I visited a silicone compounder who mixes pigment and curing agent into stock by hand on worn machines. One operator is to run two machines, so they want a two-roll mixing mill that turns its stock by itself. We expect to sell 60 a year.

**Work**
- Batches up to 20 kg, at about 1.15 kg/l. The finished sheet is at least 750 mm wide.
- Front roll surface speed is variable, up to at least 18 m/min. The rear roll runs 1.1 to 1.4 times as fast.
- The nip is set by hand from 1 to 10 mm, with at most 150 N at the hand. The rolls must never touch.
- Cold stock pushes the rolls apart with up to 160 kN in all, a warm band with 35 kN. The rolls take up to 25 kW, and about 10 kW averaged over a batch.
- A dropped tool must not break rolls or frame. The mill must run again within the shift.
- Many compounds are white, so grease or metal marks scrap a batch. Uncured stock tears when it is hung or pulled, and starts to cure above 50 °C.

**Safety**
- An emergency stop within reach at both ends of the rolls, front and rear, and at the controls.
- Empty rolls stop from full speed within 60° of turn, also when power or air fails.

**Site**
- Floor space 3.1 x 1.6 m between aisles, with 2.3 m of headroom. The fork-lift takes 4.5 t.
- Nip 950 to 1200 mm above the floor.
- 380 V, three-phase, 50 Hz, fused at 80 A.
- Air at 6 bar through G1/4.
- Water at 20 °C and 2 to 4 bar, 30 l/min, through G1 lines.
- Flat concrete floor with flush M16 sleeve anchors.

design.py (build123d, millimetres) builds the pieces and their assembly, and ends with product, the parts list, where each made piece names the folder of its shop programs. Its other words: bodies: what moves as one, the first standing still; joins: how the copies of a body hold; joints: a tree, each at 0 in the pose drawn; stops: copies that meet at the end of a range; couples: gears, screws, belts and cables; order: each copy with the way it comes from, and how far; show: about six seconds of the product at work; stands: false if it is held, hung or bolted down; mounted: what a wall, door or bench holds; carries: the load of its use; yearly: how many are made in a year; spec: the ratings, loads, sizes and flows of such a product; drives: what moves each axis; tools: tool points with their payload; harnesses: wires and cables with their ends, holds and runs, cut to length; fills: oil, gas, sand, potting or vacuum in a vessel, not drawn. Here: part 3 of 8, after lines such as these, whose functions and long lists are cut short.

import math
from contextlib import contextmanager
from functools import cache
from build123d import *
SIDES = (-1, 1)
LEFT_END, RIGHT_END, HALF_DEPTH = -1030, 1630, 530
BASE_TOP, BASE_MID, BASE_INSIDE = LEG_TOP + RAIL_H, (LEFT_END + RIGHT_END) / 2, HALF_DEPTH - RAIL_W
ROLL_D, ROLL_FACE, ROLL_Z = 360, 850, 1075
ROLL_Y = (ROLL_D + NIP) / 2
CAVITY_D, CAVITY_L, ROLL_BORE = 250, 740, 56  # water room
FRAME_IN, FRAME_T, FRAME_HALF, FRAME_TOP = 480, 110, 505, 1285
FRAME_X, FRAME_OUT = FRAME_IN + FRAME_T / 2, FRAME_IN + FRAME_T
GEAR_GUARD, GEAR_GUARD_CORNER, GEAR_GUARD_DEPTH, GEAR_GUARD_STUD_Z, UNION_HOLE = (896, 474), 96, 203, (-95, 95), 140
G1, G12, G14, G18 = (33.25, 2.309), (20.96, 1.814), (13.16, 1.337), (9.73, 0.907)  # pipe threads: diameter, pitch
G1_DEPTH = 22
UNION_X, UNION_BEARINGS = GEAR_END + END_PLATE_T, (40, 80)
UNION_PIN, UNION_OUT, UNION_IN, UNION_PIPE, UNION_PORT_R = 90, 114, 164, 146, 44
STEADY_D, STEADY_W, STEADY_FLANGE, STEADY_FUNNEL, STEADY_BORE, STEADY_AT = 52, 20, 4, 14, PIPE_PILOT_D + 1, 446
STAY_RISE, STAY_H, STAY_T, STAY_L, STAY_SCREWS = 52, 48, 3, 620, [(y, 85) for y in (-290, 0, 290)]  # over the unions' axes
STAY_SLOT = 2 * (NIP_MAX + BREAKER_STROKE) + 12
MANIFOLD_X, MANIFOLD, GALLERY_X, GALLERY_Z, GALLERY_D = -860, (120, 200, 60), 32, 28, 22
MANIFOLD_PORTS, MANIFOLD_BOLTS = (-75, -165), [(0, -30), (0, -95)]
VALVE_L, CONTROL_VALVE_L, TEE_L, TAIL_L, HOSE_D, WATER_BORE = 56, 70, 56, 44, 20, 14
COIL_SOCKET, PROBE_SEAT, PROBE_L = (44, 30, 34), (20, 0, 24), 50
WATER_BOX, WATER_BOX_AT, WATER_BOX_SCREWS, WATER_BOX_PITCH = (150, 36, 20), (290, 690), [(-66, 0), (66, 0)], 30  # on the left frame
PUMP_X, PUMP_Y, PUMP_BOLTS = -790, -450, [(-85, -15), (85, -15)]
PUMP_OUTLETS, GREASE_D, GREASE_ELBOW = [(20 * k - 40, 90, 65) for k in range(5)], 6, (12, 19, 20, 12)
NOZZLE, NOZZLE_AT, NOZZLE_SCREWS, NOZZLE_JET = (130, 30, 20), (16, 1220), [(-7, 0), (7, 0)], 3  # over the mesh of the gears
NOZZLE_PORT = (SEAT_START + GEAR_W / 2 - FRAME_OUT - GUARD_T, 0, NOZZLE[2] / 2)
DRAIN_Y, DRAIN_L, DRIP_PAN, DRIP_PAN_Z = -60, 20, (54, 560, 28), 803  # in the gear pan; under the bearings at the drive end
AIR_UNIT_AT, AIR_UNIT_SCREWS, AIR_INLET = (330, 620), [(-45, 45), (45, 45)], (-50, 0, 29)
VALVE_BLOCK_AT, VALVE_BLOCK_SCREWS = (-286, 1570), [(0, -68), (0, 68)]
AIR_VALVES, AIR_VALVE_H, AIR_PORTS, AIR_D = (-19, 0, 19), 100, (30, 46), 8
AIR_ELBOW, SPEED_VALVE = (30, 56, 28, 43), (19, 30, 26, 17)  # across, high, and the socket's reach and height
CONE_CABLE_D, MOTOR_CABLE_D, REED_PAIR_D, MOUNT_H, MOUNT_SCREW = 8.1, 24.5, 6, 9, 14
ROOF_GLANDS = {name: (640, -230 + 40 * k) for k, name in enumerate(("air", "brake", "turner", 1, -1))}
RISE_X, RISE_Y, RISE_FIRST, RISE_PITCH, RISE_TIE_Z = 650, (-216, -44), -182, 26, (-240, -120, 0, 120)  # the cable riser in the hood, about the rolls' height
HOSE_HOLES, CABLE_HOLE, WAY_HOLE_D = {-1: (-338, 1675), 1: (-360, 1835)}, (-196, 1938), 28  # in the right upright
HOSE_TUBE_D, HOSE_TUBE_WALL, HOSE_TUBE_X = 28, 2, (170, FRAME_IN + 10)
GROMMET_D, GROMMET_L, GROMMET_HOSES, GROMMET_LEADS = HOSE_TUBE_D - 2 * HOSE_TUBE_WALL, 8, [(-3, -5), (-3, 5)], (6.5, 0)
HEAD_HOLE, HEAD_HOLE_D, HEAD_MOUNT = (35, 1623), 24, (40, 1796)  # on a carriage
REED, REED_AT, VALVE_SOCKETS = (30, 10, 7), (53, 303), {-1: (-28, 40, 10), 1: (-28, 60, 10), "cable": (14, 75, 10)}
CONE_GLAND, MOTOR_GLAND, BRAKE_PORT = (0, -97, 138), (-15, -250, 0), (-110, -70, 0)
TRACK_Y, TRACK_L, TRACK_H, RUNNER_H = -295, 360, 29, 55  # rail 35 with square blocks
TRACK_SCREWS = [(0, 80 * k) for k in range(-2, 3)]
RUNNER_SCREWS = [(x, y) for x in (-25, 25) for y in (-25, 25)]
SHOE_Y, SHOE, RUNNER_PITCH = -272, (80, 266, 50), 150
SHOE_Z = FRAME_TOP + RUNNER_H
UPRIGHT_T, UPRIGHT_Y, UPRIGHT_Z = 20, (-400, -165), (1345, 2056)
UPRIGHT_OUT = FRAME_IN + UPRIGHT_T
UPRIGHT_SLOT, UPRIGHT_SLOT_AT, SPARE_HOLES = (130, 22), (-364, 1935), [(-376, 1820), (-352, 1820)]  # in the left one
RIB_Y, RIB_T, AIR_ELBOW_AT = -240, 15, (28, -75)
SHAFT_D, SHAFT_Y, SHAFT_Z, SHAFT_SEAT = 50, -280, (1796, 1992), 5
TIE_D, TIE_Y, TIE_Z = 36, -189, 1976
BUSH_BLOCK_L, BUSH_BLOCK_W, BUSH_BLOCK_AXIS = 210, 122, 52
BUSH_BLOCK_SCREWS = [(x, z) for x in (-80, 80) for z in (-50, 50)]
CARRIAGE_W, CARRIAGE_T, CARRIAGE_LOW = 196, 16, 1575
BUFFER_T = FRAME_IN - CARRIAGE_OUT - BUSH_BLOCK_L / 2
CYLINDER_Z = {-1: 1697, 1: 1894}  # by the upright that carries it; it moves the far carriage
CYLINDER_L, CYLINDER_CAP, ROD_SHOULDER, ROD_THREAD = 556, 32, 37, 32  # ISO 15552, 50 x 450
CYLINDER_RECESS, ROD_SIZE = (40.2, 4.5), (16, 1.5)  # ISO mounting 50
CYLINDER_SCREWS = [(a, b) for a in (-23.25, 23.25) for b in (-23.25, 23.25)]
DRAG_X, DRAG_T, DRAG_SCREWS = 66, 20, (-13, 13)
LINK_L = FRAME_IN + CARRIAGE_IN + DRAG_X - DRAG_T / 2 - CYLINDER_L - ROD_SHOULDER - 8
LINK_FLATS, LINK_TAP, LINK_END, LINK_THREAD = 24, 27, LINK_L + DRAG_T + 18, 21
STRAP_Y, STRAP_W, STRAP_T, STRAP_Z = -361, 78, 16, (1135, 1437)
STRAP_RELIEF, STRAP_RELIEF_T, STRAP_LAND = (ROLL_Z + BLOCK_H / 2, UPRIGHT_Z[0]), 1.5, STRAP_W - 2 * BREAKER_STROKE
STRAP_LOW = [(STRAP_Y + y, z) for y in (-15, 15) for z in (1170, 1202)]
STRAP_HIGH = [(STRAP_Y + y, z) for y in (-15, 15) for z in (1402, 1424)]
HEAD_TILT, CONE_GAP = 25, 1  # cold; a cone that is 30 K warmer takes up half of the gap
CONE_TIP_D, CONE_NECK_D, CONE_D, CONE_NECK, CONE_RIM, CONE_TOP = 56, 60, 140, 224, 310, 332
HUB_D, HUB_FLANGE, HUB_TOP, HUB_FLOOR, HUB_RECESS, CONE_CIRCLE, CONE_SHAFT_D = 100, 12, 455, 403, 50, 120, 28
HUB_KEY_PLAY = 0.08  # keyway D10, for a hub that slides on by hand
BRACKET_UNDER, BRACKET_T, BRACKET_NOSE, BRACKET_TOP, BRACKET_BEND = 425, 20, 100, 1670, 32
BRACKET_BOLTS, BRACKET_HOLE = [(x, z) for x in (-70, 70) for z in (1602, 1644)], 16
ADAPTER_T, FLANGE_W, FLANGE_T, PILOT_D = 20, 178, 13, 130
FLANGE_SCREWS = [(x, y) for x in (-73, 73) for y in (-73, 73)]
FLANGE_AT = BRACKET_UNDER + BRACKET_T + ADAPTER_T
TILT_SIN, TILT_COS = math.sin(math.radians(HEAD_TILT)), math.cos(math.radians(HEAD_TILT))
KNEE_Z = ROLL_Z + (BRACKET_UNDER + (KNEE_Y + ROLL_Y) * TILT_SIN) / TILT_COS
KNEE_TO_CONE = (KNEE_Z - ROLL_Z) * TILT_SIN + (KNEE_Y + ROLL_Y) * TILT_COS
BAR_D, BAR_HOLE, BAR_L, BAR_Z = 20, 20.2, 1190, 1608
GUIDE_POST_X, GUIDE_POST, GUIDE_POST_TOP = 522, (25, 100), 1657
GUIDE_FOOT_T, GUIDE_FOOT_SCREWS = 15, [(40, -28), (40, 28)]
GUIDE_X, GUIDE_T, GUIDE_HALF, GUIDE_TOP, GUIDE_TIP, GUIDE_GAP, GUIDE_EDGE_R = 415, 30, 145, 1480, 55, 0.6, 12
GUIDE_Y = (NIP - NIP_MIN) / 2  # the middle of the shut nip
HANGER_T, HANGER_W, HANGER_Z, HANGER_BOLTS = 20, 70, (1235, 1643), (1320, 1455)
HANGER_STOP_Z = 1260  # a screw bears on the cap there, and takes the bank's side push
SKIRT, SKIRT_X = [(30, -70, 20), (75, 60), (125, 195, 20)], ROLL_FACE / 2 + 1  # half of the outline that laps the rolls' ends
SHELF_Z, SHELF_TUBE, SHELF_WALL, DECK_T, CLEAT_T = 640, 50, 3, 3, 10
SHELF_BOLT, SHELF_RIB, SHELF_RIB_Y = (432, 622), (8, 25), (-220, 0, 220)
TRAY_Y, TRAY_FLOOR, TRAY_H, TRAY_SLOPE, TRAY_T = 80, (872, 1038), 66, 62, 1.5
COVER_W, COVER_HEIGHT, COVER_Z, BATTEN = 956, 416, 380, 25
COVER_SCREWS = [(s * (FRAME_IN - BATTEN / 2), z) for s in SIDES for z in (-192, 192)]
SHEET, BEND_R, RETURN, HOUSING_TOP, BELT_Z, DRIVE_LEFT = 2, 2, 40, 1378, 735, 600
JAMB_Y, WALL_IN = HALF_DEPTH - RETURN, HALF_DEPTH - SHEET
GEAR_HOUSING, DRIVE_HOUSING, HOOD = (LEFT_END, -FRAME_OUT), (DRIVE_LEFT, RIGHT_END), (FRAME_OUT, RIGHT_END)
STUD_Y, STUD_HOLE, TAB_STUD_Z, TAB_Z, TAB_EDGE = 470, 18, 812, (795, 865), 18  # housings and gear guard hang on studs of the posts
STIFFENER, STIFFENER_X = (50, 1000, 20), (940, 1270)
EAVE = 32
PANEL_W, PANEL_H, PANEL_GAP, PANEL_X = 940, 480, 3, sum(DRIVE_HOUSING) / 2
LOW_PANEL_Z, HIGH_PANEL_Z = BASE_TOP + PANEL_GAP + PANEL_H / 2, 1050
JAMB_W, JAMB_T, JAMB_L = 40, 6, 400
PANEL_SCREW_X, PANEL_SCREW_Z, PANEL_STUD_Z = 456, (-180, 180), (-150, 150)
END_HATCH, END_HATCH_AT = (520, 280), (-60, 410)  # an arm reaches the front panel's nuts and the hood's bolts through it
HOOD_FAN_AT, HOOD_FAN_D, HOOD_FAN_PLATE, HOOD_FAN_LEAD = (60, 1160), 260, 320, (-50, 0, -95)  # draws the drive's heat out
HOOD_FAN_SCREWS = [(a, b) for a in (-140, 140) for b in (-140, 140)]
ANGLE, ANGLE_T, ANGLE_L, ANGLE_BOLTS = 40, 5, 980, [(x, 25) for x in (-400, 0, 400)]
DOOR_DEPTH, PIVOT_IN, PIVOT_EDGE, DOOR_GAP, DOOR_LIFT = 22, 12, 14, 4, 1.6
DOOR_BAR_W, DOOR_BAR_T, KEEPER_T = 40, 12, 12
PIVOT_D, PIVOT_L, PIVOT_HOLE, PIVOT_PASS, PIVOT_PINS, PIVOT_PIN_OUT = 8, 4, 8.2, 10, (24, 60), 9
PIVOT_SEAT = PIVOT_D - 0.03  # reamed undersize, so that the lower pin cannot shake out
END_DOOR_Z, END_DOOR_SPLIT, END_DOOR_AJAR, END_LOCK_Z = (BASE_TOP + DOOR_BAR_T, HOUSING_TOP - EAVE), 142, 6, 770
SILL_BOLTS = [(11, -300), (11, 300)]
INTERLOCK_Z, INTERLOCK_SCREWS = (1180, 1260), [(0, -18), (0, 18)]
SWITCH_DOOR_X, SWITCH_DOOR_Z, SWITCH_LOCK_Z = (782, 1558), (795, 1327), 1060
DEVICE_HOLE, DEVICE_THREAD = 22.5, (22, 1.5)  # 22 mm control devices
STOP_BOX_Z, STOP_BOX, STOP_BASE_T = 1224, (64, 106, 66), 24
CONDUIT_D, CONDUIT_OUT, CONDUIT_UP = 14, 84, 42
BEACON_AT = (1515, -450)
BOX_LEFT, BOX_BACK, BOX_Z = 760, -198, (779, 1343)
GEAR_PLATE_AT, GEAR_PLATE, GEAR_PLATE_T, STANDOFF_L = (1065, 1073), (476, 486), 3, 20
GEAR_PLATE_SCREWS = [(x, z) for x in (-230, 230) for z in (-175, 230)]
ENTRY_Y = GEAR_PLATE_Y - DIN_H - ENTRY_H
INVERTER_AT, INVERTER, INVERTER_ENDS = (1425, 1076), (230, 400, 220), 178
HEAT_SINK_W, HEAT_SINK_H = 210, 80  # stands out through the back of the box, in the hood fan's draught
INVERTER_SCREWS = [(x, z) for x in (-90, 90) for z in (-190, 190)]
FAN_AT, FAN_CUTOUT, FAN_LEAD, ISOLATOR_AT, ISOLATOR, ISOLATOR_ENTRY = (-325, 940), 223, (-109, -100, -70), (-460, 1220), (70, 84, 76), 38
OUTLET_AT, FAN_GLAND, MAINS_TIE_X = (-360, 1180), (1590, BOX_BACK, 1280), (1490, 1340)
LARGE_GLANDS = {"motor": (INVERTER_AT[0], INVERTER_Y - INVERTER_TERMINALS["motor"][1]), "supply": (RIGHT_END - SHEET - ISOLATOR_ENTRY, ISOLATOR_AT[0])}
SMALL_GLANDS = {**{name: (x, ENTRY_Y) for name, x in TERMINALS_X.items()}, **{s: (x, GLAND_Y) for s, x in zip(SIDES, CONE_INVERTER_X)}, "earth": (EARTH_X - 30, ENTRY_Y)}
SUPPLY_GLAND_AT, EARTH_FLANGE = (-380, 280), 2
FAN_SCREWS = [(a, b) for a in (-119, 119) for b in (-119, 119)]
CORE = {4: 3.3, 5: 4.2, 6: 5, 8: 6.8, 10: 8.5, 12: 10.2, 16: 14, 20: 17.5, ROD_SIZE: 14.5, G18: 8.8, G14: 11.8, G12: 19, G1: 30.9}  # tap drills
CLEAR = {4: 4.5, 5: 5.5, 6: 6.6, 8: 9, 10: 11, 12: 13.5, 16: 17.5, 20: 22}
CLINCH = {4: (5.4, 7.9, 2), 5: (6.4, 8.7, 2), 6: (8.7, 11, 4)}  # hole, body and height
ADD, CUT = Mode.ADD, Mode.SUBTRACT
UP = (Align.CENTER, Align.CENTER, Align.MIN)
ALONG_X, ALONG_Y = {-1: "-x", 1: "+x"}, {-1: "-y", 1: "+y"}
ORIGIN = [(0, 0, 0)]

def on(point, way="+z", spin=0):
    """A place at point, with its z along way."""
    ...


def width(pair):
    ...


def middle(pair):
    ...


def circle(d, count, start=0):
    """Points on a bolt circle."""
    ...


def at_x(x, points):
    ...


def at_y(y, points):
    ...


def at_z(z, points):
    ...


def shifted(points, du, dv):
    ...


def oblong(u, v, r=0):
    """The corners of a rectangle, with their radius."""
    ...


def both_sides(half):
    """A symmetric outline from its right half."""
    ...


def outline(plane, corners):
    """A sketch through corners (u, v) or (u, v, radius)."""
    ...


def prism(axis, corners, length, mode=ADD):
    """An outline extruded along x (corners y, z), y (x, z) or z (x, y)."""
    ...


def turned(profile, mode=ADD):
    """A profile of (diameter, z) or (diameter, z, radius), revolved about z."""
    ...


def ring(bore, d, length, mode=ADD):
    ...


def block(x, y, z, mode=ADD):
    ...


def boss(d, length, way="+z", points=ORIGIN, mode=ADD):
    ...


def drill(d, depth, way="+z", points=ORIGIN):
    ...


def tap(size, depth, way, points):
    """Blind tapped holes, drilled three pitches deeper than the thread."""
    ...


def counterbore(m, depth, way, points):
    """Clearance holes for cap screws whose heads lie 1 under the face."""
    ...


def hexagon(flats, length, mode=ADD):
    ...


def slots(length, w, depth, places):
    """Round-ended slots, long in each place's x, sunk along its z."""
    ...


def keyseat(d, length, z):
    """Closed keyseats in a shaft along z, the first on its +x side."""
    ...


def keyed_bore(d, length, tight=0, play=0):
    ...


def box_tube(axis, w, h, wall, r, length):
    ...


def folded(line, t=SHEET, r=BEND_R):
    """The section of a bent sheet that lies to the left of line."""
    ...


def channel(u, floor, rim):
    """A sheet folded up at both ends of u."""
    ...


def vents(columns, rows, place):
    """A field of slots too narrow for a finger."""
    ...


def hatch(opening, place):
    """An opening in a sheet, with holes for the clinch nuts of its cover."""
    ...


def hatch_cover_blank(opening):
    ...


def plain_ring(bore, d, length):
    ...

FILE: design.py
@cache
def make_pipe_steady():
    """Pressed into the roll up to its flange; its funnel finds the pilot of the spray pipe, and it turns round that, wet."""
    seat, flange = STEADY_D + 0.08, ROLL_BORE - 0.5
    with BuildPart() as steady:
        turned([(STEADY_BORE, -STEADY_FLANGE), (flange, -STEADY_FLANGE), (flange, 0), (seat, 0), (seat, STEADY_W - 2), (STEADY_D - 1, STEADY_W),
                (STEADY_D - 6, STEADY_W), (STEADY_BORE, STEADY_W - STEADY_FUNNEL)])
    return steady.part


@cache
def make_union_stay():
    """An angle on the gear guard; its slots keep the unions from turning, and let the front one follow the nip."""
    pin = UNION_X + UNION_PIN - FRAME_OUT - GEAR_GUARD_DEPTH - SHEET
    with BuildPart() as stay:
        prism("x", folded([(STAY_RISE, pin + 20), (STAY_RISE, 0), (STAY_RISE + STAY_H, 0)], STAY_T, STAY_T), STAY_L)
        slots(STAY_SLOT, 11, STAY_T, [on((s * ROLL_Y, STAY_RISE, pin), "+y") for s in SIDES])
        drill(CLEAR[6], STAY_T, "+z", at_z(0, STAY_SCREWS))
    return stay.part


@cache
def make_water_manifold():
    """Supply and return galleries, with G1 ports at y = 0 and G1/2 branches on top."""
    w, length, h = MANIFOLD
    mouths = [(s * GALLERY_X, 0, GALLERY_Z) for s in SIDES]
    branches = [(s * GALLERY_X, y, h) for s in SIDES for y in MANIFOLD_PORTS]
    with BuildPart() as manifold:
        block(w, (-length, 0), (0, h))
        tap(G1, G1_DEPTH, "-y", mouths)
        drill(GALLERY_D, length - 20, "-y", mouths)
        drill(G12[0], 16, "-z", branches)
        drill(CORE[G12], h - GALLERY_Z, "-z", branches)
        drill(CLEAR[8], h, "+z", at_z(0, MANIFOLD_BOLTS))
    return manifold.part


def water_fitting(length):
    """The ends of a fitting in the line: G1/2 male under z = 0, female at the top, and the bore between."""
    boss(G12[0], 13, "-z")
    hexagon(27, (0, length))
    ring(0, WATER_BORE, (-13, length), CUT)
    drill(G12[0], 15, "-z", [(0, 0, length)])


@cache
def make_water_valve_body():
    with BuildPart() as valve:
        ring(0, 36, (12, VALVE_L - 18))
        boss(18, 26, "-x", [(0, 0, 25)])
        water_fitting(VALVE_L)
        with Locations((0, 0, 25)):
            Sphere(12.05, mode=CUT)
        drill(9.1, 26, "-x", [(0, 0, 25)])
    return valve.part


@cache
def make_water_valve_lever():
    with BuildPart() as lever:
        Sphere(12)
        boss(9, 30, "-x")
        prism("x", oblong(16, (-10, 75), 5), (-30, -27))
        ring(0, WATER_BORE, 26, CUT)
    return lever.part


@cache
def make_water_control_valve():
    """Meters a roll's water; its coil stands toward +x. Shut, its bypass still leads 3 l/min through the roll to the sensor."""
    x, y, z = COIL_SOCKET
    with BuildPart() as valve:
        prism("x", oblong(40, (z - 20, z + 20), 6), (-14, 22))
        boss(14, x + 22, "+x", [(0, 0, z)])
        prism("x", oblong(32, (z - 18, z + 18), 5), (x - 18, x + 18))
        boss(12, y, "+y", [(x, 0, z)])
        boss(10, 5, "-x", [(-14, 0, z)])  # the bypass screw
        water_fitting(CONTROL_VALVE_L)
    return valve.part


@cache
def make_sensor_tee():
    with BuildPart() as tee:
        boss(24, PROBE_SEAT[0], "-x", [PROBE_SEAT])
        water_fitting(TEE_L)
        drill(G14[0], 12, "-x", [PROBE_SEAT])
        drill(8, PROBE_SEAT[0], "-x", [PROBE_SEAT])
    return tee.part


@cache
def make_temperature_sensor():
    """Its tip stands in the water that leaves a roll."""
    tip = -PROBE_SEAT[0] - 3
    with BuildPart() as sensor:
        turned([(0, tip), (3, tip), (3, -10), (G14[0], -10), (G14[0], 0), (18, 0), (18, PROBE_L - 12, 2), (12, PROBE_L - 12), (12, PROBE_L), (0, PROBE_L)])
        hexagon(19, (0, 8))
    return sensor.part


WATER_BOX_SOCKETS = [(WATER_BOX_PITCH * (k - 1.5), -WATER_BOX[1] / 2 - 4, WATER_BOX[2] / 2) for k in range(4)]
WATER_BOX_LEAD = (WATER_BOX[0] / 2 + 16, 0, WATER_BOX[2] / 2)


@cache
def make_water_box():
    """Gathers the leads of both control valves and both sensors into one cable."""
    w, h, t = WATER_BOX
    with BuildPart() as box:
        prism("z", oblong(w, h, 5), (0, t))
        boss(15, 4, "+y", WATER_BOX_SOCKETS)
        boss(14, 16, "-x", [WATER_BOX_LEAD])
        drill(CLEAR[5], t, "+z", at_z(0, WATER_BOX_SCREWS))
    return box.part


@cache
def make_hose_end():
    with BuildPart() as fitting:
        boss(G12[0], 13, "-z")
        hexagon(27, (0, 10))
        ring(0, HOSE_D + 4, (10, TAIL_L))
        ring(0, 8, (-13, TAIL_L), CUT)
    return fitting.part


@cache
def make_grease_pump():
    with BuildPart() as pump:
        prism("z", oblong(200, 120, 8), (0, 6))
        prism("z", oblong(140, 120, 10), (6, 120))
        turned([(0, 120), (116, 120), (116, 300), (122, 300), (122, 320, 6), (0, 320)])
        block(110, (60, 90), (40, 90))  # divider with five outlets
        drill(4, 12, "-y", PUMP_OUTLETS)
        drill(CLEAR[8], 6, "+z", at_z(0, PUMP_BOLTS))
    return pump.part


@cache
def make_grease_nozzle():
    """Stands out from the window guard, and drops grease into the middle of the mesh."""
    length, w, h = NOZZLE
    with BuildPart() as nozzle:
        block((0, length), w, h)
        tap(6, 14, "+x", at_x(0, NOZZLE_SCREWS))
        tap(G18, 10, "-z", [NOZZLE_PORT])
        drill(NOZZLE_JET, h, "-z", [NOZZLE_PORT])
    return nozzle.part


@cache
def make_grease_nipple():
    with BuildPart() as nipple:  # DIN 71412 A, M6
        turned([(0, -5.5), (6, -5.5), (6, 3), (4.5, 5.5), (6.5, 7.5), (4.5, 10), (0, 10)])
        hexagon(7, (0, 3))
        ring(0, 2, (-5.5, 9), CUT)
    return nipple.part


@cache
def make_grease_relief_valve():
    """Lets spent grease out of a bearing housing, away from the stock, before the seals feel its pressure."""
    with BuildPart() as valve:
        turned([(0, -7), (G18[0], -7), (G18[0], 5), (8, 5), (8, 10, 1), (0, 10)])
        hexagon(12, (0, 5))
        ring(0, 5, (-7, 9), CUT)
        drill(3, 8, "+x", [(-4, 0, 7)])
    return valve.part


@cache
def make_drain_socket():
    return plain_ring(G1[0], 40, (0, DRAIN_L))


@cache
def make_drain_plug():
    with BuildPart() as plug:
        turned([(0, -16), (G1[0], -16), (G1[0], 0), (39, 0), (39, 5), (0, 5)])
        hexagon(27, (5, 16))
    return plug.part


@cache
def make_air_service_unit():
    """Dump valve, filter regulator and gauge on a wall plate."""
    with BuildPart() as unit:
        block(110, (-20, 55), (0, 3))
        block(100, 40, (3, 52))
        boss(38, 95, "-y", [(22, -20, 29)])
        boss(30, 45, "+y", [(22, 20, 29)])
        boss(26, 18, "+y", [(-24, 20, 29)])
        boss(38, 14, "+z", [(22, 0, 52)])
        drill(G14[0], 12, "+x", [AIR_INLET])  # G1/4
        ring(5, 14, (-18, 0))  # outlet through the wall
        drill(CLEAR[5], 3, "+z", at_z(0, AIR_UNIT_SCREWS))
    return unit.part


@cache
def make_air_valve_block():
    with BuildPart() as valves:
        block(56, 150, (0, 20))
        for x in AIR_VALVES:
            block((x - 9, x + 9), AIR_VALVE_H, (20, 56))
        boss(18, 34, "-x", [(-28, -50, 10)])  # pressure switch: without air the brake would drag
        boss(12, 22, "-x", [(-28, y, 10) for y in (-20, 5)])  # silencers
        drill(5, 16, "-y", [(x, AIR_VALVE_H / 2, z) for x in AIR_VALVES[:2] for z in AIR_PORTS])
        drill(5, 16, "+y", [(x, -AIR_VALVE_H / 2, AIR_PORTS[1]) for x in AIR_VALVES[::2]])
        drill(CLEAR[5], 20, "+z", at_z(0, VALVE_BLOCK_SCREWS))
    return valves.part


def elbow(sizes, stud, hose, upward=False):
    """An elbow on a threaded stud: from a socket toward +x, the way goes through the stud or upward."""
    across, height, reach, level = sizes
    bore = 5 if hose == AIR_D else 4
    with BuildPart() as fitting:
        boss(stud[0], hose + 1, "-z")
        hexagon(across, (0, hose))
        turned([(0, hose), (across, hose), (across, height, across / 6), (0, height)])
        boss(2 * hose - 2, reach, "+x", [(0, 0, level)])
        ring(0, bore + 0.5, (level - 3, height) if upward else (-hose - 1, level + 3), CUT)
        drill(bore, reach, "+x", [(0, 0, level)])
    return fitting.part


@cache
def make_grease_elbow():
    return elbow(GREASE_ELBOW, G18, GREASE_D)


@cache
def make_speed_valve():
    return elbow(SPEED_VALVE, G14, AIR_D)


@cache
def make_air_elbow():
    return elbow(AIR_ELBOW, G14, AIR_D, upward=True)


@cache
def make_tie_mount():
    """A saddle; the cable lies along x."""
    with BuildPart() as mount:
        prism("z", oblong((-8, 22), 22, 3), (0, 2))
        block(12, 10, (2, MOUNT_H))
        block(6, 10, (3, MOUNT_H - 3), CUT)
        drill(CLEAR[5], 2, "+z", [(MOUNT_SCREW, 0, 0)])
    return mount.part


# ======================================================================== Stock turner
def track_section(play=0):
    """Rail 35."""
    return both_sides([(17 + play, 0), (17 + play, 9 + play), (11 + play, 14), (11 + play, 18), (17 + play, 23 - play), (17 + play, TRACK_H + play)])


@cache
def make_turner_rail():
    with BuildPart() as rail:
        prism("y", track_section(), TRACK_L)
        drill(9, TRACK_H, "+z", at_z(0, TRACK_SCREWS))
        drill(14, 12, "-z", at_z(TRACK_H, TRACK_SCREWS))
    return rail.part


@cache
def make_rail_block():
    with BuildPart() as runner:
        block(70, 82, (7.5, RUNNER_H))
        block(68, 112, (8, RUNNER_H - 2))
        prism("y", track_section(0.04), 112, CUT)
        drill(8, 14, "-z", at_z(RUNNER_H, RUNNER_SCREWS))
    return runner.part


SHOE_SCREWS = [p for s in SIDES for p in shifted(RUNNER_SCREWS, 0, s * RUNNER_PITCH / 2)]


@cache
def make_upright_shoe():
    w, length, t = SHOE
    with BuildPart() as shoe:
        block((UPRIGHT_OUT - FRAME_X, UPRIGHT_OUT - FRAME_X + w), length, (0, t))
        counterbore(8, t, "-z", at_z(t, SHOE_SCREWS))
        tap(G14, 13, "-z", at_z(t, [AIR_ELBOW_AT]))
    return shoe.part


def upright(side):
    """The inner face is x = 0, the guide shafts lie over y = 0, and the lower edge is z = 0."""
    def holes(points, x=0):
        return at_x(x, shifted(points, -SHAFT_Y, -UPRIGHT_Z[0]))

    out, shafts, cylinder = ALONG_X[side], [(SHAFT_Y, z) for z in SHAFT_Z], (SHAFT_Y, CYLINDER_Z[side])
    with BuildPart() as plate:
        prism("x", oblong([y - SHAFT_Y for y in UPRIGHT_Y], (0, width(UPRIGHT_Z)), 4), (0, side * UPRIGHT_T))
        drill(SHAFT_D, SHAFT_SEAT, out, holes(shafts))
        drill(CLEAR[16], UPRIGHT_T, out, holes(shafts + [(TIE_Y, TIE_Z)]))
        drill(*CYLINDER_RECESS, out, holes([cylinder]))
        counterbore(8, UPRIGHT_T, ALONG_X[-side], holes(shifted(CYLINDER_SCREWS, *cylinder), side * UPRIGHT_T))
        drill(10, UPRIGHT_T, out, holes(STRAP_HIGH))  # M10
        if side > 0:
            tap(5, 12, "-x", holes(shifted(VALVE_BLOCK_SCREWS, *VALVE_BLOCK_AT), UPRIGHT_T))
            for d, point in ((HOSE_TUBE_D + 0.3, HOSE_HOLES[-1]), (GROMMET_D, HOSE_HOLES[1]), (WAY_HOLE_D, CABLE_HOLE)):
                drill(d, UPRIGHT_T, out, holes([point]))
        else:
            slots(*UPRIGHT_SLOT, UPRIGHT_T, [on(*holes([UPRIGHT_SLOT_AT]), out)])
            tap(5, 12, "+x", holes(SPARE_HOLES, -UPRIGHT_T))
    return plate.part


@cache
def make_left_upright():
    return upright(-1)


@cache
def make_right_upright():
    return upright(1)


@cache
def make_upright_rib():
    with BuildPart() as rib:
        block(SHOE[0], RIB_T, (0, UPRIGHT_Z[1] - SHOE_Z - SHOE[2]))
    return rib.part


@cache
def make_turner_strap():
    """Ties an upright to the front bearing block; it is relieved where it passes the cap, and along the edge that passes the post on overload."""
    mid = middle(STRAP_Z)
    with BuildPart() as strap:
        block(STRAP_W, width(STRAP_Z), (0, STRAP_T))
        block(STRAP_W, [z - mid for z in STRAP_RELIEF], (0, STRAP_RELIEF_T), CUT)
        for s in SIDES:
            block((s * STRAP_LAND / 2, s * STRAP_W / 2), width(STRAP_Z), (0, STRAP_RELIEF_T), CUT)
        counterbore(10, STRAP_T, "-z", at_z(STRAP_T, shifted(STRAP_LOW + STRAP_HIGH, -STRAP_Y, -mid)))
    return strap.part


def tapped_bar(d, length):
    with BuildPart() as bar:
        ring(0, d, length)
        chamfer(bar.edges().filter_by(GeomType.CIRCLE), 1)
        tap(16, 32, "-z", [(0, 0, length / 2)])
        tap(16, 32, "+z", [(0, 0, -length / 2)])
    return bar.part


@cache
def make_guide_shaft():
    return tapped_bar(SHAFT_D, 2 * (FRAME_IN + SHAFT_SEAT))


@cache
def make_tie_bar():
    return tapped_bar(TIE_D, 2 * FRAME_IN)


@cache
def make_carriage_buffer():
    return plain_ring(SHAFT_D - 1.5, 72, (0, BUFFER_T))


@cache
def make_bush_block():
    """A long ball bush block round the x axis, with its sole toward +y."""
    half = [(BUSH_BLOCK_W / 2, BUSH_BLOCK_AXIS), (BUSH_BLOCK_W / 2, 27), (48, 22), (48, -26), (24, -50)]
    with BuildPart() as housing:
        prism("x", [(y, z) for z, y in both_sides(half)], BUSH_BLOCK_L)
        drill(SHAFT_D + 0.04, BUSH_BLOCK_L, "+x", [(-BUSH_BLOCK_L / 2, 0, 0)])
        for s in SIDES:
            with Locations(on((s * BUSH_BLOCK_L / 2, 0, 0), ALONG_X[-s])):
                Cylinder(40, 3, align=UP, mode=CUT)
                Cylinder(33, 3, align=UP)
                Cylinder(SHAFT_D / 2 + 0.02, 3, align=UP, mode=CUT)
        drill(10, 22, "-y", at_y(BUSH_BLOCK_AXIS, BUSH_BLOCK_SCREWS))
    return housing.part


@cache
def make_carriage_plate():
    def holes(points):
        return at_y(0, shifted(points, 0, -CARRIAGE_LOW))

    with BuildPart() as plate:
        prism("y", oblong(CARRIAGE_W, (0, SHAFT_Z[1] + BUSH_BLOCK_W / 2 + 3 - CARRIAGE_LOW), 3), (0, CARRIAGE_T))
        drill(CLEAR[10], CARRIAGE_T, "+y", holes([p for z in SHAFT_Z for p in shifted(BUSH_BLOCK_SCREWS, 0, z)]))
        drill(CLEAR[8], CARRIAGE_T, "+y", holes([(s * DRAG_X, CYLINDER_Z[-s] + z) for s in SIDES for z in DRAG_SCREWS]))
        drill(12, CARRIAGE_T, "+y", holes(BRACKET_BOLTS))  # M12
        drill(HEAD_HOLE_D, CARRIAGE_T, "+y", holes([HEAD_HOLE]))
        drill(5, CARRIAGE_T, "+y", holes(shifted([HEAD_MOUNT], MOUNT_SCREW, 0)))  # M5
    return plate.part


@cache
def make_drag_lug():
    with BuildPart() as lug:
        prism("x", [(BUSH_BLOCK_AXIS, -25), (BUSH_BLOCK_AXIS, 25), (-30, 25, 8), (-30, -25, 8)], DRAG_T)
        drill(CLEAR[12], DRAG_T, "+x", [(-DRAG_T / 2, 0, 0)])
        tap(8, 18, "-y", [(0, BUSH_BLOCK_AXIS, z) for z in DRAG_SCREWS])
    return lug.part


@cache
def make_rod_link():
    with BuildPart() as link:
        hexagon(LINK_FLATS, (0, LINK_L))
        turned([(0, LINK_L), (12, LINK_L), (12, LINK_END - 1.5), (9, LINK_END), (0, LINK_END)])  # M12
        tap(ROD_SIZE, LINK_TAP, "+z", ORIGIN)
    return link.part


CYLINDER_PORTS = [(0, -32.5, z) for z in (CYLINDER_CAP / 2, CYLINDER_L - CYLINDER_CAP / 2)]


@cache
def make_hose_tube():
    """Leads the far cylinder's hoses and leads across the way of the right carriage."""
    return plain_ring(GROMMET_D, HOSE_TUBE_D, (0, width(HOSE_TUBE_X)))


@cache
def make_hose_grommet():
    """Grips a cylinder's two hoses and the leads of its switches; its collar lies on z = 0."""
    with BuildPart() as grommet:
        turned([(0, -GROMMET_L), (GROMMET_D - 2, -GROMMET_L), (GROMMET_D, 2 - GROMMET_L), (GROMMET_D, 0), (HOSE_TUBE_D, 0), (HOSE_TUBE_D, 2, 1), (0, 2)])
        for d, points in ((AIR_D, GROMMET_HOSES), (REED_PAIR_D, [GROMMET_LEADS])):
            drill(d, GROMMET_L + 2, "-z", at_z(2, points))
    return grommet.part


@cache
def make_cylinder_body():
    with BuildPart() as body:
        for z in (0, CYLINDER_L - CYLINDER_CAP):
            prism("z", oblong(65, 65, 6), (z, z + CYLINDER_CAP))
        boss(55, CYLINDER_L)
        boss(8, CYLINDER_L, "+z", at_z(0, CYLINDER_SCREWS))
        ring(0, 40, (-4, CYLINDER_L + 24))
        ring(0, 50, (CYLINDER_CAP, CYLINDER_L - CYLINDER_CAP), CUT)
        ring(0, 26, (10, CYLINDER_L - 10), CUT)
        ring(0, 20.1, (CYLINDER_CAP, CYLINDER_L + 24), CUT)
        drill(8, 16, "+z", at_z(0, CYLINDER_SCREWS))
        drill(G14[0], 12.5, "+y", CYLINDER_PORTS)
        drill(8, 24, "+y", CYLINDER_PORTS)
    return body.part


@cache
def make_cylinder_rod():
    shoulder = CYLINDER_L + ROD_SHOULDER
    with BuildPart() as rod:
        ring(0, 49.9, (CYLINDER_CAP, CYLINDER_CAP + 42))
        ring(0, 20, (CYLINDER_CAP, shoulder))
        ring(0, 16, (shoulder, shoulder + ROD_THREAD))
    return rod.part


@cache
def make_reed_switch():
    """Lies on the barrel, and clips between two tie rods."""
    length, w, h = REED
    with BuildPart() as switch:
        block(w, (27, 27.5 + h), length)
        block(54, (23.25, 31), 10)
        ring(0, 55, length, CUT)
        drill(8, length, "+z", at_z(-length / 2, CYLINDER_SCREWS))
    return switch.part


@cache
def make_head_bracket():
    """Bent plate, with the outer corner of its knee on the x axis."""
    reach = KNEE_TO_CONE + BRACKET_NOSE
    with BuildPart() as bracket:
        prism("x", folded([(-reach * TILT_COS, -reach * TILT_SIN), (0, 0), (0, BRACKET_TOP - KNEE_Z)], BRACKET_T, BRACKET_BEND), CARRIAGE_W)
        with Locations(Rot(HEAD_TILT, 0, 0) * Pos(0, -KNEE_TO_CONE, 0)):
            drill(HUB_D + 6, BRACKET_T)
            drill(8, BRACKET_T, "+z", at_z(0, FLANGE_SCREWS))  # M8
        drill(BRACKET_HOLE, BRACKET_T, "-y", at_y(0, shifted(BRACKET_BOLTS, 0, -KNEE_Z)))  # their play sets the cone's gap
        drill(HEAD_HOLE_D, BRACKET_T, "-y", at_y(0, shifted([HEAD_HOLE], 0, -KNEE_Z)))
    return bracket.part


@cache
def make_motor_adapter():
    with BuildPart() as plate:
        prism("z", both_sides([(38, -BRACKET_NOSE), (CARRIAGE_W / 2, 9 - BRACKET_NOSE, 12), (CARRIAGE_W / 2, BRACKET_NOSE - 9, 12), (38, BRACKET_NOSE)]), (0, ADAPTER_T))
        drill(PILOT_D, ADAPTER_T)
        drill(CLEAR[8], ADAPTER_T, "+z", at_z(0, FLANGE_SCREWS))
    return plate.part


@cache
def make_cone_motor_case():
    """Flange, gear case, finned stator and the cowl over brake and fan; both terminal boxes face -y."""
    with BuildPart() as case:
        prism("z", oblong(FLANGE_W, FLANGE_W, 14), (0, FLANGE_T))
        turned([(0, -4), (PILOT_D - 0.05, -4), (PILOT_D - 0.05, 0), (FLANGE_W - 2, 0), (FLANGE_W - 2, FLANGE_T), (164, FLANGE_T, 5), (154, 112), (160, 112),
                (160, 124), (140, 124), (140, 250), (162, 250), (162, 394, 14), (124, 394), (124, 391), (0, 391)])
        with PolarLocations(74, 32):
            block(12, 4, (124, 250))
        for s in SIDES:
            for x in (-30, 30):
                prism("x", [(s * 66, FLANGE_T), (s * 88, FLANGE_T), (s * 70, 70), (s * 66, 70)], (x - 3, x + 3))
        for z, out in ((192, 122), (312, 130)):
            prism("y", oblong(76, (z - 42, z + 42), 6), (-out, -55))
            prism("y", oblong(80, (z - 44, z + 44), 7), (-out, 12 - out))
            boss(22, 14, "-x", [(-38, 28 - out, z)])
        boss(20, 14, "+z", [CONE_GLAND])
        drill(CLEAR[8], FLANGE_T, "+z", at_z(0, FLANGE_SCREWS))
        drill(35.1, 84.1, "+z", [(0, 0, -4)])
    return case.part


CONE_SHAFT_END, CONE_KEY_AT = HUB_FLOOR + 2 - FLANGE_AT, (HUB_FLOOR + HUB_TOP) / 2 + 1 - FLANGE_AT


@cache
def make_cone_motor_shaft():
    with BuildPart() as shaft:
        ring(0, 35, (HUB_TOP - FLANGE_AT, 80))
        ring(0, CONE_SHAFT_D, (CONE_SHAFT_END, 0))
        keyseat(CONE_SHAFT_D, 40, CONE_KEY_AT)
        drill(10, 22, "+z", [(0, 0, CONE_SHAFT_END)])
    return shaft.part


@cache
def make_cone_hub():
    top, floor = HUB_TOP - CONE_TOP, HUB_FLOOR - CONE_TOP
    with BuildPart() as hub:
        turned([(HUB_RECESS, 0), (CONE_D, 0), (CONE_D, HUB_FLANGE - 1), (CONE_D - 2, HUB_FLANGE), (HUB_D, HUB_FLANGE), (HUB_D, top), (0, top), (0, floor), (HUB_RECESS, floor)])
        keyed_bore(CONE_SHAFT_D, (floor, top), play=HUB_KEY_PLAY)
        counterbore(6, HUB_FLANGE, "-z", at_z(HUB_FLANGE, circle(CONE_CIRCLE, 6)))
    return hub.part


@cache
def make_hub_washer():
    return plain_ring(CLEAR[10], 44, (0, 6))

@cache
def make_cone():
    tip = ROLL_D / 2 + CONE_GAP - CONE_TOP
    with BuildPart() as cone:
        turned([(0, tip), (CONE_TIP_D, tip, 5), (CONE_NECK_D, CONE_NECK - CONE_TOP, 12), (CONE_D, CONE_RIM - CONE_TOP, 30), (CONE_D, 0),
                (HUB_RECESS - 0.1, 0), (HUB_RECESS - 0.1, 8), (0, 8)])
        tap(6, 18, "-z", at_z(0, circle(CONE_CIRCLE, 6)))
    return cone.part


# ======================================================================== Stock guides
@cache
def make_guide_foot():
    with BuildPart() as foot:
        prism("z", oblong((-24, 60), GUIDE_POST[1] + 16, 4), (0, GUIDE_FOOT_T))
        drill(CLEAR[10], GUIDE_FOOT_T, "+z", at_z(0, GUIDE_FOOT_SCREWS))
    return foot.part


@cache
def make_guide_post():
    t, w = GUIDE_POST
    top = GUIDE_POST_TOP - BAR_Z
    with BuildPart() as post:
        prism("x", both_sides([(w / 2, FRAME_TOP + GUIDE_FOOT_T - BAR_Z), (w / 2, top - 20), (w / 2 - 20, top)]), t)
        drill(BAR_HOLE, t, "+x", [(-t / 2, 0, 0)])
        drill(10, top)  # M10
    return post.part


@cache
def make_guide_bar():
    with BuildPart() as bar:
        ring(0, BAR_D, BAR_L)
        chamfer(bar.edges().filter_by(GeomType.CIRCLE), 1)
    return bar.part


@cache
def make_clamp_lever():
    """Its stud's tip is at the origin."""
    with BuildPart() as lever:
        boss(10, 45)
        turned([(0, 45), (20, 45), (18, 76, 3), (0, 76)])
        prism("y", [(0, 62), (80, 92, 3), (78, 100, 3), (0, 74)], 11)
    return lever.part


@cache
def make_guide_hanger():
    with BuildPart() as hanger:
        prism("x", oblong(HANGER_W, [z - BAR_Z for z in HANGER_Z], 10), HANGER_T)
        drill(BAR_HOLE, HANGER_T, "+x", [(-HANGER_T / 2, 0, 0)])
        drill(CLEAR[10], HANGER_T, "+x", [(-HANGER_T / 2, 0, z - BAR_Z) for z in HANGER_BOLTS])
        drill(10, HANGER_Z[1] - BAR_Z)  # M10
        drill(10, HANGER_T, "+x", [(-HANGER_T / 2, 0, HANGER_STOP_Z - BAR_Z)])  # M10
    return hanger.part


@cache
def make_stock_guide():
    """Reaches down between the rolls, and its skirt laps their end faces, so that it dams the stock at any nip. The shut nip is at the origin, and the stock lies against +x."""
    with BuildPart() as guide:
        prism("x", both_sides([*SKIRT, (GUIDE_HALF, 195), (GUIDE_HALF, GUIDE_TOP - ROLL_Z, 12)]), GUIDE_T)
        drill(ROLL_D + 2 * GUIDE_GAP, SKIRT_X - GUIDE_X, "-x", [(GUIDE_T / 2, s * (ROLL_Y - GUIDE_Y), 0) for s in SIDES])
        block((GUIDE_T / 2 + GUIDE_X - SKIRT_X, GUIDE_T / 2), 2 * GUIDE_HALF, (SKIRT[0][1], GUIDE_TIP), CUT)
        prism("z", [(x, y, r * (x > 0)) for x, y, r in oblong(GUIDE_T, 2 * GUIDE_HALF, GUIDE_EDGE_R)], (SKIRT[0][1], GUIDE_TOP - ROLL_Z), Mode.INTERSECT)
        tap(10, 22.5, "+x", [(-GUIDE_T / 2, 0, z - ROLL_Z) for z in HANGER_BOLTS])
    return guide.part


# ======================================================================== Shelf, tray and covers
SHELF_INSIDE = FRAME_HALF - SHELF_TUBE


@cache
def make_shelf_beam():
    with BuildPart() as beam:
        box_tube("x", SHELF_TUBE, SHELF_TUBE, SHELF_WALL, 2 * SHELF_WALL, 2 * FRAME_IN)
    return beam.part


@cache
def make_shelf_cleat():
    with BuildPart() as cleat:
        block(CLEAT_T, 2 * SHELF_INSIDE, (-DECK_T - 30, -DECK_T))
        drill(CLEAR[12], CLEAT_T, "+x", [(-CLEAT_T / 2, s * SHELF_BOLT[0], SHELF_BOLT[1] - SHELF_Z) for s in SIDES])
    return cleat.part


@cache
def make_shelf_rib():
    with BuildPart() as rib:
        block(2 * (FRAME_IN - CLEAT_T), SHELF_RIB[0], (-DECK_T - SHELF_RIB[1], -DECK_T))
    return rib.part


@cache
def make_shelf_deck():
    with BuildPart() as deck:
        block(2 * FRAME_IN, 2 * SHELF_INSIDE, (-DECK_T, 0))
    return deck.part


@cache
def make_tray():
    """Four sloping sides; their corner seams, which are welded and ground, are left open"""
    slope = math.radians(TRAY_SLOPE)
    setback, side = (BEND_R + TRAY_T) * math.tan(slope / 2), TRAY_H / math.sin(slope)
    flare = side * math.cos(slope)
    with BuildPart() as tray:
        for axis, (across, along) in (("y", TRAY_FLOOR), ("x", TRAY_FLOOR[::-1])):
            prism(axis, folded([(-across / 2 - flare, TRAY_H), (-across / 2, 0), (across / 2, 0), (across / 2 + flare, TRAY_H)], TRAY_T), along - 2 * setback)
        for k in range(4):
            along, across = TRAY_FLOOR[k % 2], TRAY_FLOOR[1 - k % 2]
            wall = Plane(Rot(0, 0, 90 * k) * Pos(0, across / 2, 0) * Rot(TRAY_SLOPE, 0, 0))
            extrude(outline(wall, both_sides([(along / 2 - setback, setback), (along / 2 + flare - setback, side)])), TRAY_T, dir=wall.z_dir)
    return tray.part


def motor_cover(vented):
    with BuildPart() as cover:
        prism("z", oblong(COVER_W, COVER_HEIGHT, 3), (0, SHEET))
        drill(CLEAR[6], SHEET, "+z", at_z(0, COVER_SCREWS))
        if vented:
            vents(8, 20, Pos())  # the motor's air
    return cover.part


@cache
def make_front_cover():
    return motor_cover(False)


@cache
def make_rear_cover():
    return motor_cover(True)


# ======================================================================== Housings
def wall_blank(housing, z, frame_side=0):
    """A wall that faces -y at y = 0, with both edges folded back. On frame_side a forked tab drops over the post's stud, and a hole takes the stop box's conduit."""
    w, h, stud = width(housing), width(z), HALF_DEPTH - STUD_Y
    prism("z", channel(w, 0, RETURN), (0, h))
    if frame_side:
        edge = frame_side * w / 2
        block((edge, edge - frame_side * SHEET), (RETURN, stud + TAB_EDGE), [level - z[0] for level in TAB_Z])
        slots(2 * (TAB_STUD_Z - TAB_Z[0]) + STUD_HOLE, STUD_HOLE, SHEET, [on((edge, stud, TAB_Z[0] - z[0]), ALONG_X[-frame_side])])
        drill(CONDUIT_D, SHEET, "+y", [(edge - frame_side * (CONDUIT_OUT - FRAME_T / 2), 0, STOP_BOX_Z - z[0])])


def roof_blank(housing, left, right):
    """A roof under z = 0, folded down by left and right between the walls."""
    w, relief = width(housing), 2 * SHEET + 1
    prism("z", oblong(w, 2 * HALF_DEPTH, SHEET + BEND_R), (-SHEET, 0))
    for s in SIDES:
        block((s * w / 2, s * (w / 2 - relief)), 2 * JAMB_Y, (-SHEET, 0), CUT)
    prism("y", folded([(w / 2, -right), (w / 2, 0), (-w / 2, 0), (-w / 2, -left)]), 2 * (JAMB_Y - SHEET))


@cache
def make_gear_housing_front():
    with BuildPart() as wall:
        wall_blank(GEAR_HOUSING, (BASE_TOP, HOUSING_TOP - SHEET), 1)
    return wall.part


@cache
def make_gear_housing_rear():
    with BuildPart() as wall:
        wall_blank(GEAR_HOUSING, (BASE_TOP, HOUSING_TOP - SHEET), -1)
        drill(46, SHEET, "+y", [(middle(GEAR_HOUSING) - MANIFOLD_X + s * GALLERY_X, 0, GALLERY_Z) for s in SIDES])  # water
    return wall.part


@cache
def make_gear_housing_roof():
    with BuildPart() as roof:
        roof_blank(GEAR_HOUSING, EAVE, HOUSING_TOP - FRAME_TOP)
    return roof.part


def end_door_bar(bolted):
    with BuildPart() as bar:
        block(DOOR_BAR_W, 2 * (WALL_IN - BEND_R), (0, DOOR_BAR_T))
        drill(6, DOOR_BAR_T, "+z", [(PIVOT_IN - SHEET - DOOR_BAR_W / 2, s * (JAMB_Y - DOOR_GAP - PIVOT_EDGE), 0) for s in SIDES])  # M6
        if bolted:
            drill(CLEAR[8], DOOR_BAR_T, "+z", at_z(0, SILL_BOLTS))
    return bar.part


@cache
def make_end_door_sill():
    return end_door_bar(True)


@cache
def make_end_door_head():
    return end_door_bar(False)


@cache
def make_mullion():
    with BuildPart() as bar:
        block((0, KEEPER_T), 60, (0, width(END_DOOR_Z)))
        drill(4, KEEPER_T, "+x", [(0, s * 15 + y, level + z - END_DOOR_Z[0]) for s, level in zip(SIDES, INTERLOCK_Z) for y, z in INTERLOCK_SCREWS])  # M4
    return bar.part


@cache
def make_drive_housing_wall():
    with BuildPart() as wall:
        wall_blank(DRIVE_HOUSING, (BASE_TOP, BELT_Z))
        block(PANEL_W + 2 * PANEL_GAP, (0, SHEET), (0, PANEL_H + 2 * PANEL_GAP), CUT)
    return wall.part


@cache
def make_drive_housing_end():
    with BuildPart() as wall:
        block(2 * JAMB_Y, (0, BELT_Z - BASE_TOP), (0, SHEET))
        hatch(END_HATCH, (END_HATCH_AT[0], END_HATCH_AT[1] - BASE_TOP))
        drill(40.5, SHEET, "+z", at_z(0, shifted([SUPPLY_GLAND_AT], 0, -BASE_TOP)))
        drill(16, SHEET, "+z", at_z(0, shifted([AIR_UNIT_AT], 0, -BASE_TOP)))
        drill(CLINCH[5][0], SHEET, "+z", at_z(0, shifted(AIR_UNIT_SCREWS, AIR_UNIT_AT[0], AIR_UNIT_AT[1] - BASE_TOP)))
    return wall.part


@cache
def make_end_cover():
    with BuildPart() as cover:
        hatch_cover_blank(END_HATCH)
        vents(5, 15, Pos())
    return cover.part


@cache
def make_hood_fan():
    """An axial fan in its ring, behind a slotted wall plate."""
    depth, bore = 80, HOOD_FAN_D - 6
    with BuildPart() as fan:
        prism("z", oblong(HOOD_FAN_PLATE, HOOD_FAN_PLATE, 10), (0, 3))
        for y in range(-120, 121, 8):
            block(2 * math.floor(math.sqrt((bore / 2) ** 2 - (abs(y) + 4) ** 2)), (y - 3, y + 3), (0, 3), CUT)
        ring(bore, HOOD_FAN_D - 2, (-depth, 0))
        ring(0, 100, (-depth - 30, 3))  # motor, terminal box and blades
        with Locations(*[Rot(0, 0, 360 * k / 5) * Pos(82, 0, -50) * Rot(30, 0, 0) for k in range(5)]):
            Box(80, 50, 2)
        drill(CLEAR[5], 3, "+z", at_z(0, HOOD_FAN_SCREWS))
    return fan.part


@cache
def make_housing_angle():
    with BuildPart() as angle:
        prism("x", [(0, 0), (ANGLE, 0), (ANGLE, ANGLE_T), (ANGLE_T, ANGLE_T), (ANGLE_T, ANGLE), (0, ANGLE)], ANGLE_L)
        drill(CLEAR[8], ANGLE_T, "+z", at_z(0, ANGLE_BOLTS))
    return angle.part


@cache
def make_weld_nut():
    return thin_nut(8, 14, 6.5)  # DIN 929 M8


@cache
def make_panel_jamb():
    """Backs the edge of a panel; x = 0 is the line of its screws."""
    with BuildPart() as jamb:
        block((-15, JAMB_W - 15), JAMB_L, (-JAMB_T, 0))
        drill(6, JAMB_T, "-z", [(0, z, 0) for z in PANEL_SCREW_Z])  # M6
        drill(STUD_HOLE, JAMB_T, "-z", [(0, z, 0) for z in PANEL_STUD_Z])
    return jamb.part


def access_panel(screwed):
    """Lies flush in its wall, stiffened by a fold along the top."""
    fold, top = 2 * (PANEL_SCREW_X - 20), PANEL_H / 2
    with BuildPart() as panel:
        prism("z", oblong(PANEL_W, PANEL_H, 2), (0, SHEET))
        block(fold + 2 * SHEET, (top - 2 * SHEET - 1, top), (0, SHEET), CUT)
        prism("x", folded([(top, SHEET - 20), (top, SHEET), (top - 20, SHEET)]), fold)
        if screwed:
            drill(CLEAR[6], SHEET, "+z", [(s * PANEL_SCREW_X, z, 0) for s in SIDES for z in PANEL_SCREW_Z])
    return panel.part


@cache
def make_front_panel():
    return access_panel(False)


@cache
def make_rear_panel():
    return access_panel(True)


@cache
def make_hood_front():
    opening = [x + s * DOOR_GAP - middle(HOOD) for s, x in zip(SIDES, SWITCH_DOOR_X)]
    with BuildPart() as wall:
        wall_blank(HOOD, (BELT_Z, HOUSING_TOP - SHEET), -1)
        block(opening, (0, SHEET), [z - BELT_Z for z in SWITCH_DOOR_Z], CUT)
    return wall.part


@cache
def make_hood_rear():
    with BuildPart() as wall:
        wall_blank(HOOD, (BELT_Z, HOUSING_TOP - SHEET), 1)
        with Locations((middle(HOOD) - PANEL_X, 0, HIGH_PANEL_Z - BELT_Z)):
            block(PANEL_W + 2 * PANEL_GAP, (0, SHEET), PANEL_H + 2 * PANEL_GAP, CUT)
    return wall.part


def filter_opening():
    block(FAN_CUTOUT, FAN_CUTOUT, (0, SHEET), CUT)
    drill(CLINCH[4][0], SHEET, "+z", at_z(0, FAN_SCREWS))


@cache
def make_hood_end():
    with BuildPart() as wall:
        block(2 * JAMB_Y, (0, HOUSING_TOP - EAVE - BELT_Z), (0, SHEET))
        drill(DEVICE_HOLE, SHEET, "+z", at_z(0, shifted([ISOLATOR_AT], 0, -BELT_Z)))
        with Locations((FAN_AT[0], FAN_AT[1] - BELT_Z, 0)):
            filter_opening()
        with Locations((HOOD_FAN_AT[0], HOOD_FAN_AT[1] - BELT_Z, 0)):
            drill(HOOD_FAN_D, SHEET)
            drill(CLINCH[5][0], SHEET, "+z", at_z(0, HOOD_FAN_SCREWS))
    return wall.part


@cache
def make_hood_roof():
    with BuildPart() as roof:
        roof_blank(HOOD, HOUSING_TOP - FRAME_TOP, EAVE)
        drill(DEVICE_HOLE, SHEET, "-z", [(BEACON_AT[0] - middle(HOOD), BEACON_AT[1], 0)])
        drill(20.5, SHEET, "-z", at_z(0, shifted(ROOF_GLANDS.values(), -middle(HOOD), 0)))
        drill(PIVOT_PASS, SHEET, "-z", [(SWITCH_PIVOT[0] - middle(HOOD), SWITCH_PIVOT[1], 0)])
    return roof.part


@cache
def make_roof_stiffener():
    w, length, h = STIFFENER
    with BuildPart() as stiffener:
        prism("y", channel(w, 0, h), length)
    return stiffener.part


@cache
def make_switchgear_box():
    """Floor, back and top in one piece; the origin is the lower left corner of its back."""
    w, depth, h = RIGHT_END - SHEET - BOX_LEFT, WALL_IN + BOX_BACK, width(BOX_Z)
    with BuildPart() as box:
        prism("x", folded([(-depth, 0), (0, 0), (0, h), (-depth, h)]), (0, w))
        prism("z", [(w, -depth), (w, 4 - depth), (w - 4, -depth)], (0, h), CUT)
        for d, glands in ((40.5, LARGE_GLANDS), (20.5, SMALL_GLANDS)):
            drill(d, SHEET, "+z", at_z(0, shifted(glands.values(), -BOX_LEFT, -BOX_BACK)))
        drill(PIVOT_PASS, h, "+z", [(SWITCH_PIVOT[0] - BOX_LEFT, SWITCH_PIVOT[1] - BOX_BACK, 0)])
        drill(50, SHEET, "-z", [(BEACON_AT[0] - BOX_LEFT, BEACON_AT[1] - BOX_BACK, h)])
        drill(8.7, SHEET, "-y", at_y(0, shifted(GEAR_PLATE_SCREWS, GEAR_PLATE_AT[0] - BOX_LEFT, GEAR_PLATE_AT[1] - BOX_Z[0])))  # standoffs
        drill(20.5, SHEET, "-y", [(FAN_GLAND[0] - BOX_LEFT, 0, FAN_GLAND[2] - BOX_Z[0])])
        drill(CLINCH[5][0], SHEET, "-z", [(x + MOUNT_SCREW - BOX_LEFT, ENTRY_Y - BOX_BACK, h) for x in MAINS_TIE_X])
        with Locations((INVERTER_AT[0] - BOX_LEFT, 0, INVERTER_AT[1] - BOX_Z[0])):
            block(HEAT_SINK_W + 2, (-SHEET, 0), 2 * INVERTER_ENDS + 2, CUT)
            drill(CLINCH[6][0], SHEET, "-y", at_y(0, INVERTER_SCREWS))
    return box.part


@cache
def make_switchgear_box_side():
    with BuildPart() as side:
        block(WALL_IN + BOX_BACK, width(BOX_Z), (0, SHEET))
        with Locations(((BOX_BACK - WALL_IN) / 2 - OUTLET_AT[0], OUTLET_AT[1] - middle(BOX_Z), 0)):
            filter_opening()
    return side.part


@cache
def make_cable_riser():
    """Welded to the side of the switchgear box; the turner's cables and hoses are tied to its bridges, clear of the moving block."""
    (front, back), bridge = RISE_Y, 12
    with BuildPart() as riser:
        prism("z", folded([(20, back), (0, back), (0, front), (BOX_LEFT - SHEET - RISE_X, front)]), (RISE_TIE_Z[0] - 25, RISE_TIE_Z[-1] + 25))
        slots(RISE_PITCH - bridge, 6, SHEET, [on((0, RISE_FIRST + RISE_PITCH * (k - 0.5), z), "+x", 90) for k in range(len(ROOF_GLANDS) + 1) for z in RISE_TIE_Z])
    return riser.part


@cache
def make_pivot_bar():
    with BuildPart() as bar:
        block((PIVOT_EDGE - width(SWITCH_DOOR_X) - 14, PIVOT_EDGE + 14), (SHEET - PIVOT_IN, SHEET - PIVOT_IN + DOOR_BAR_W), (0, DOOR_BAR_T))
        drill(PIVOT_SEAT, DOOR_BAR_T)
    return bar.part
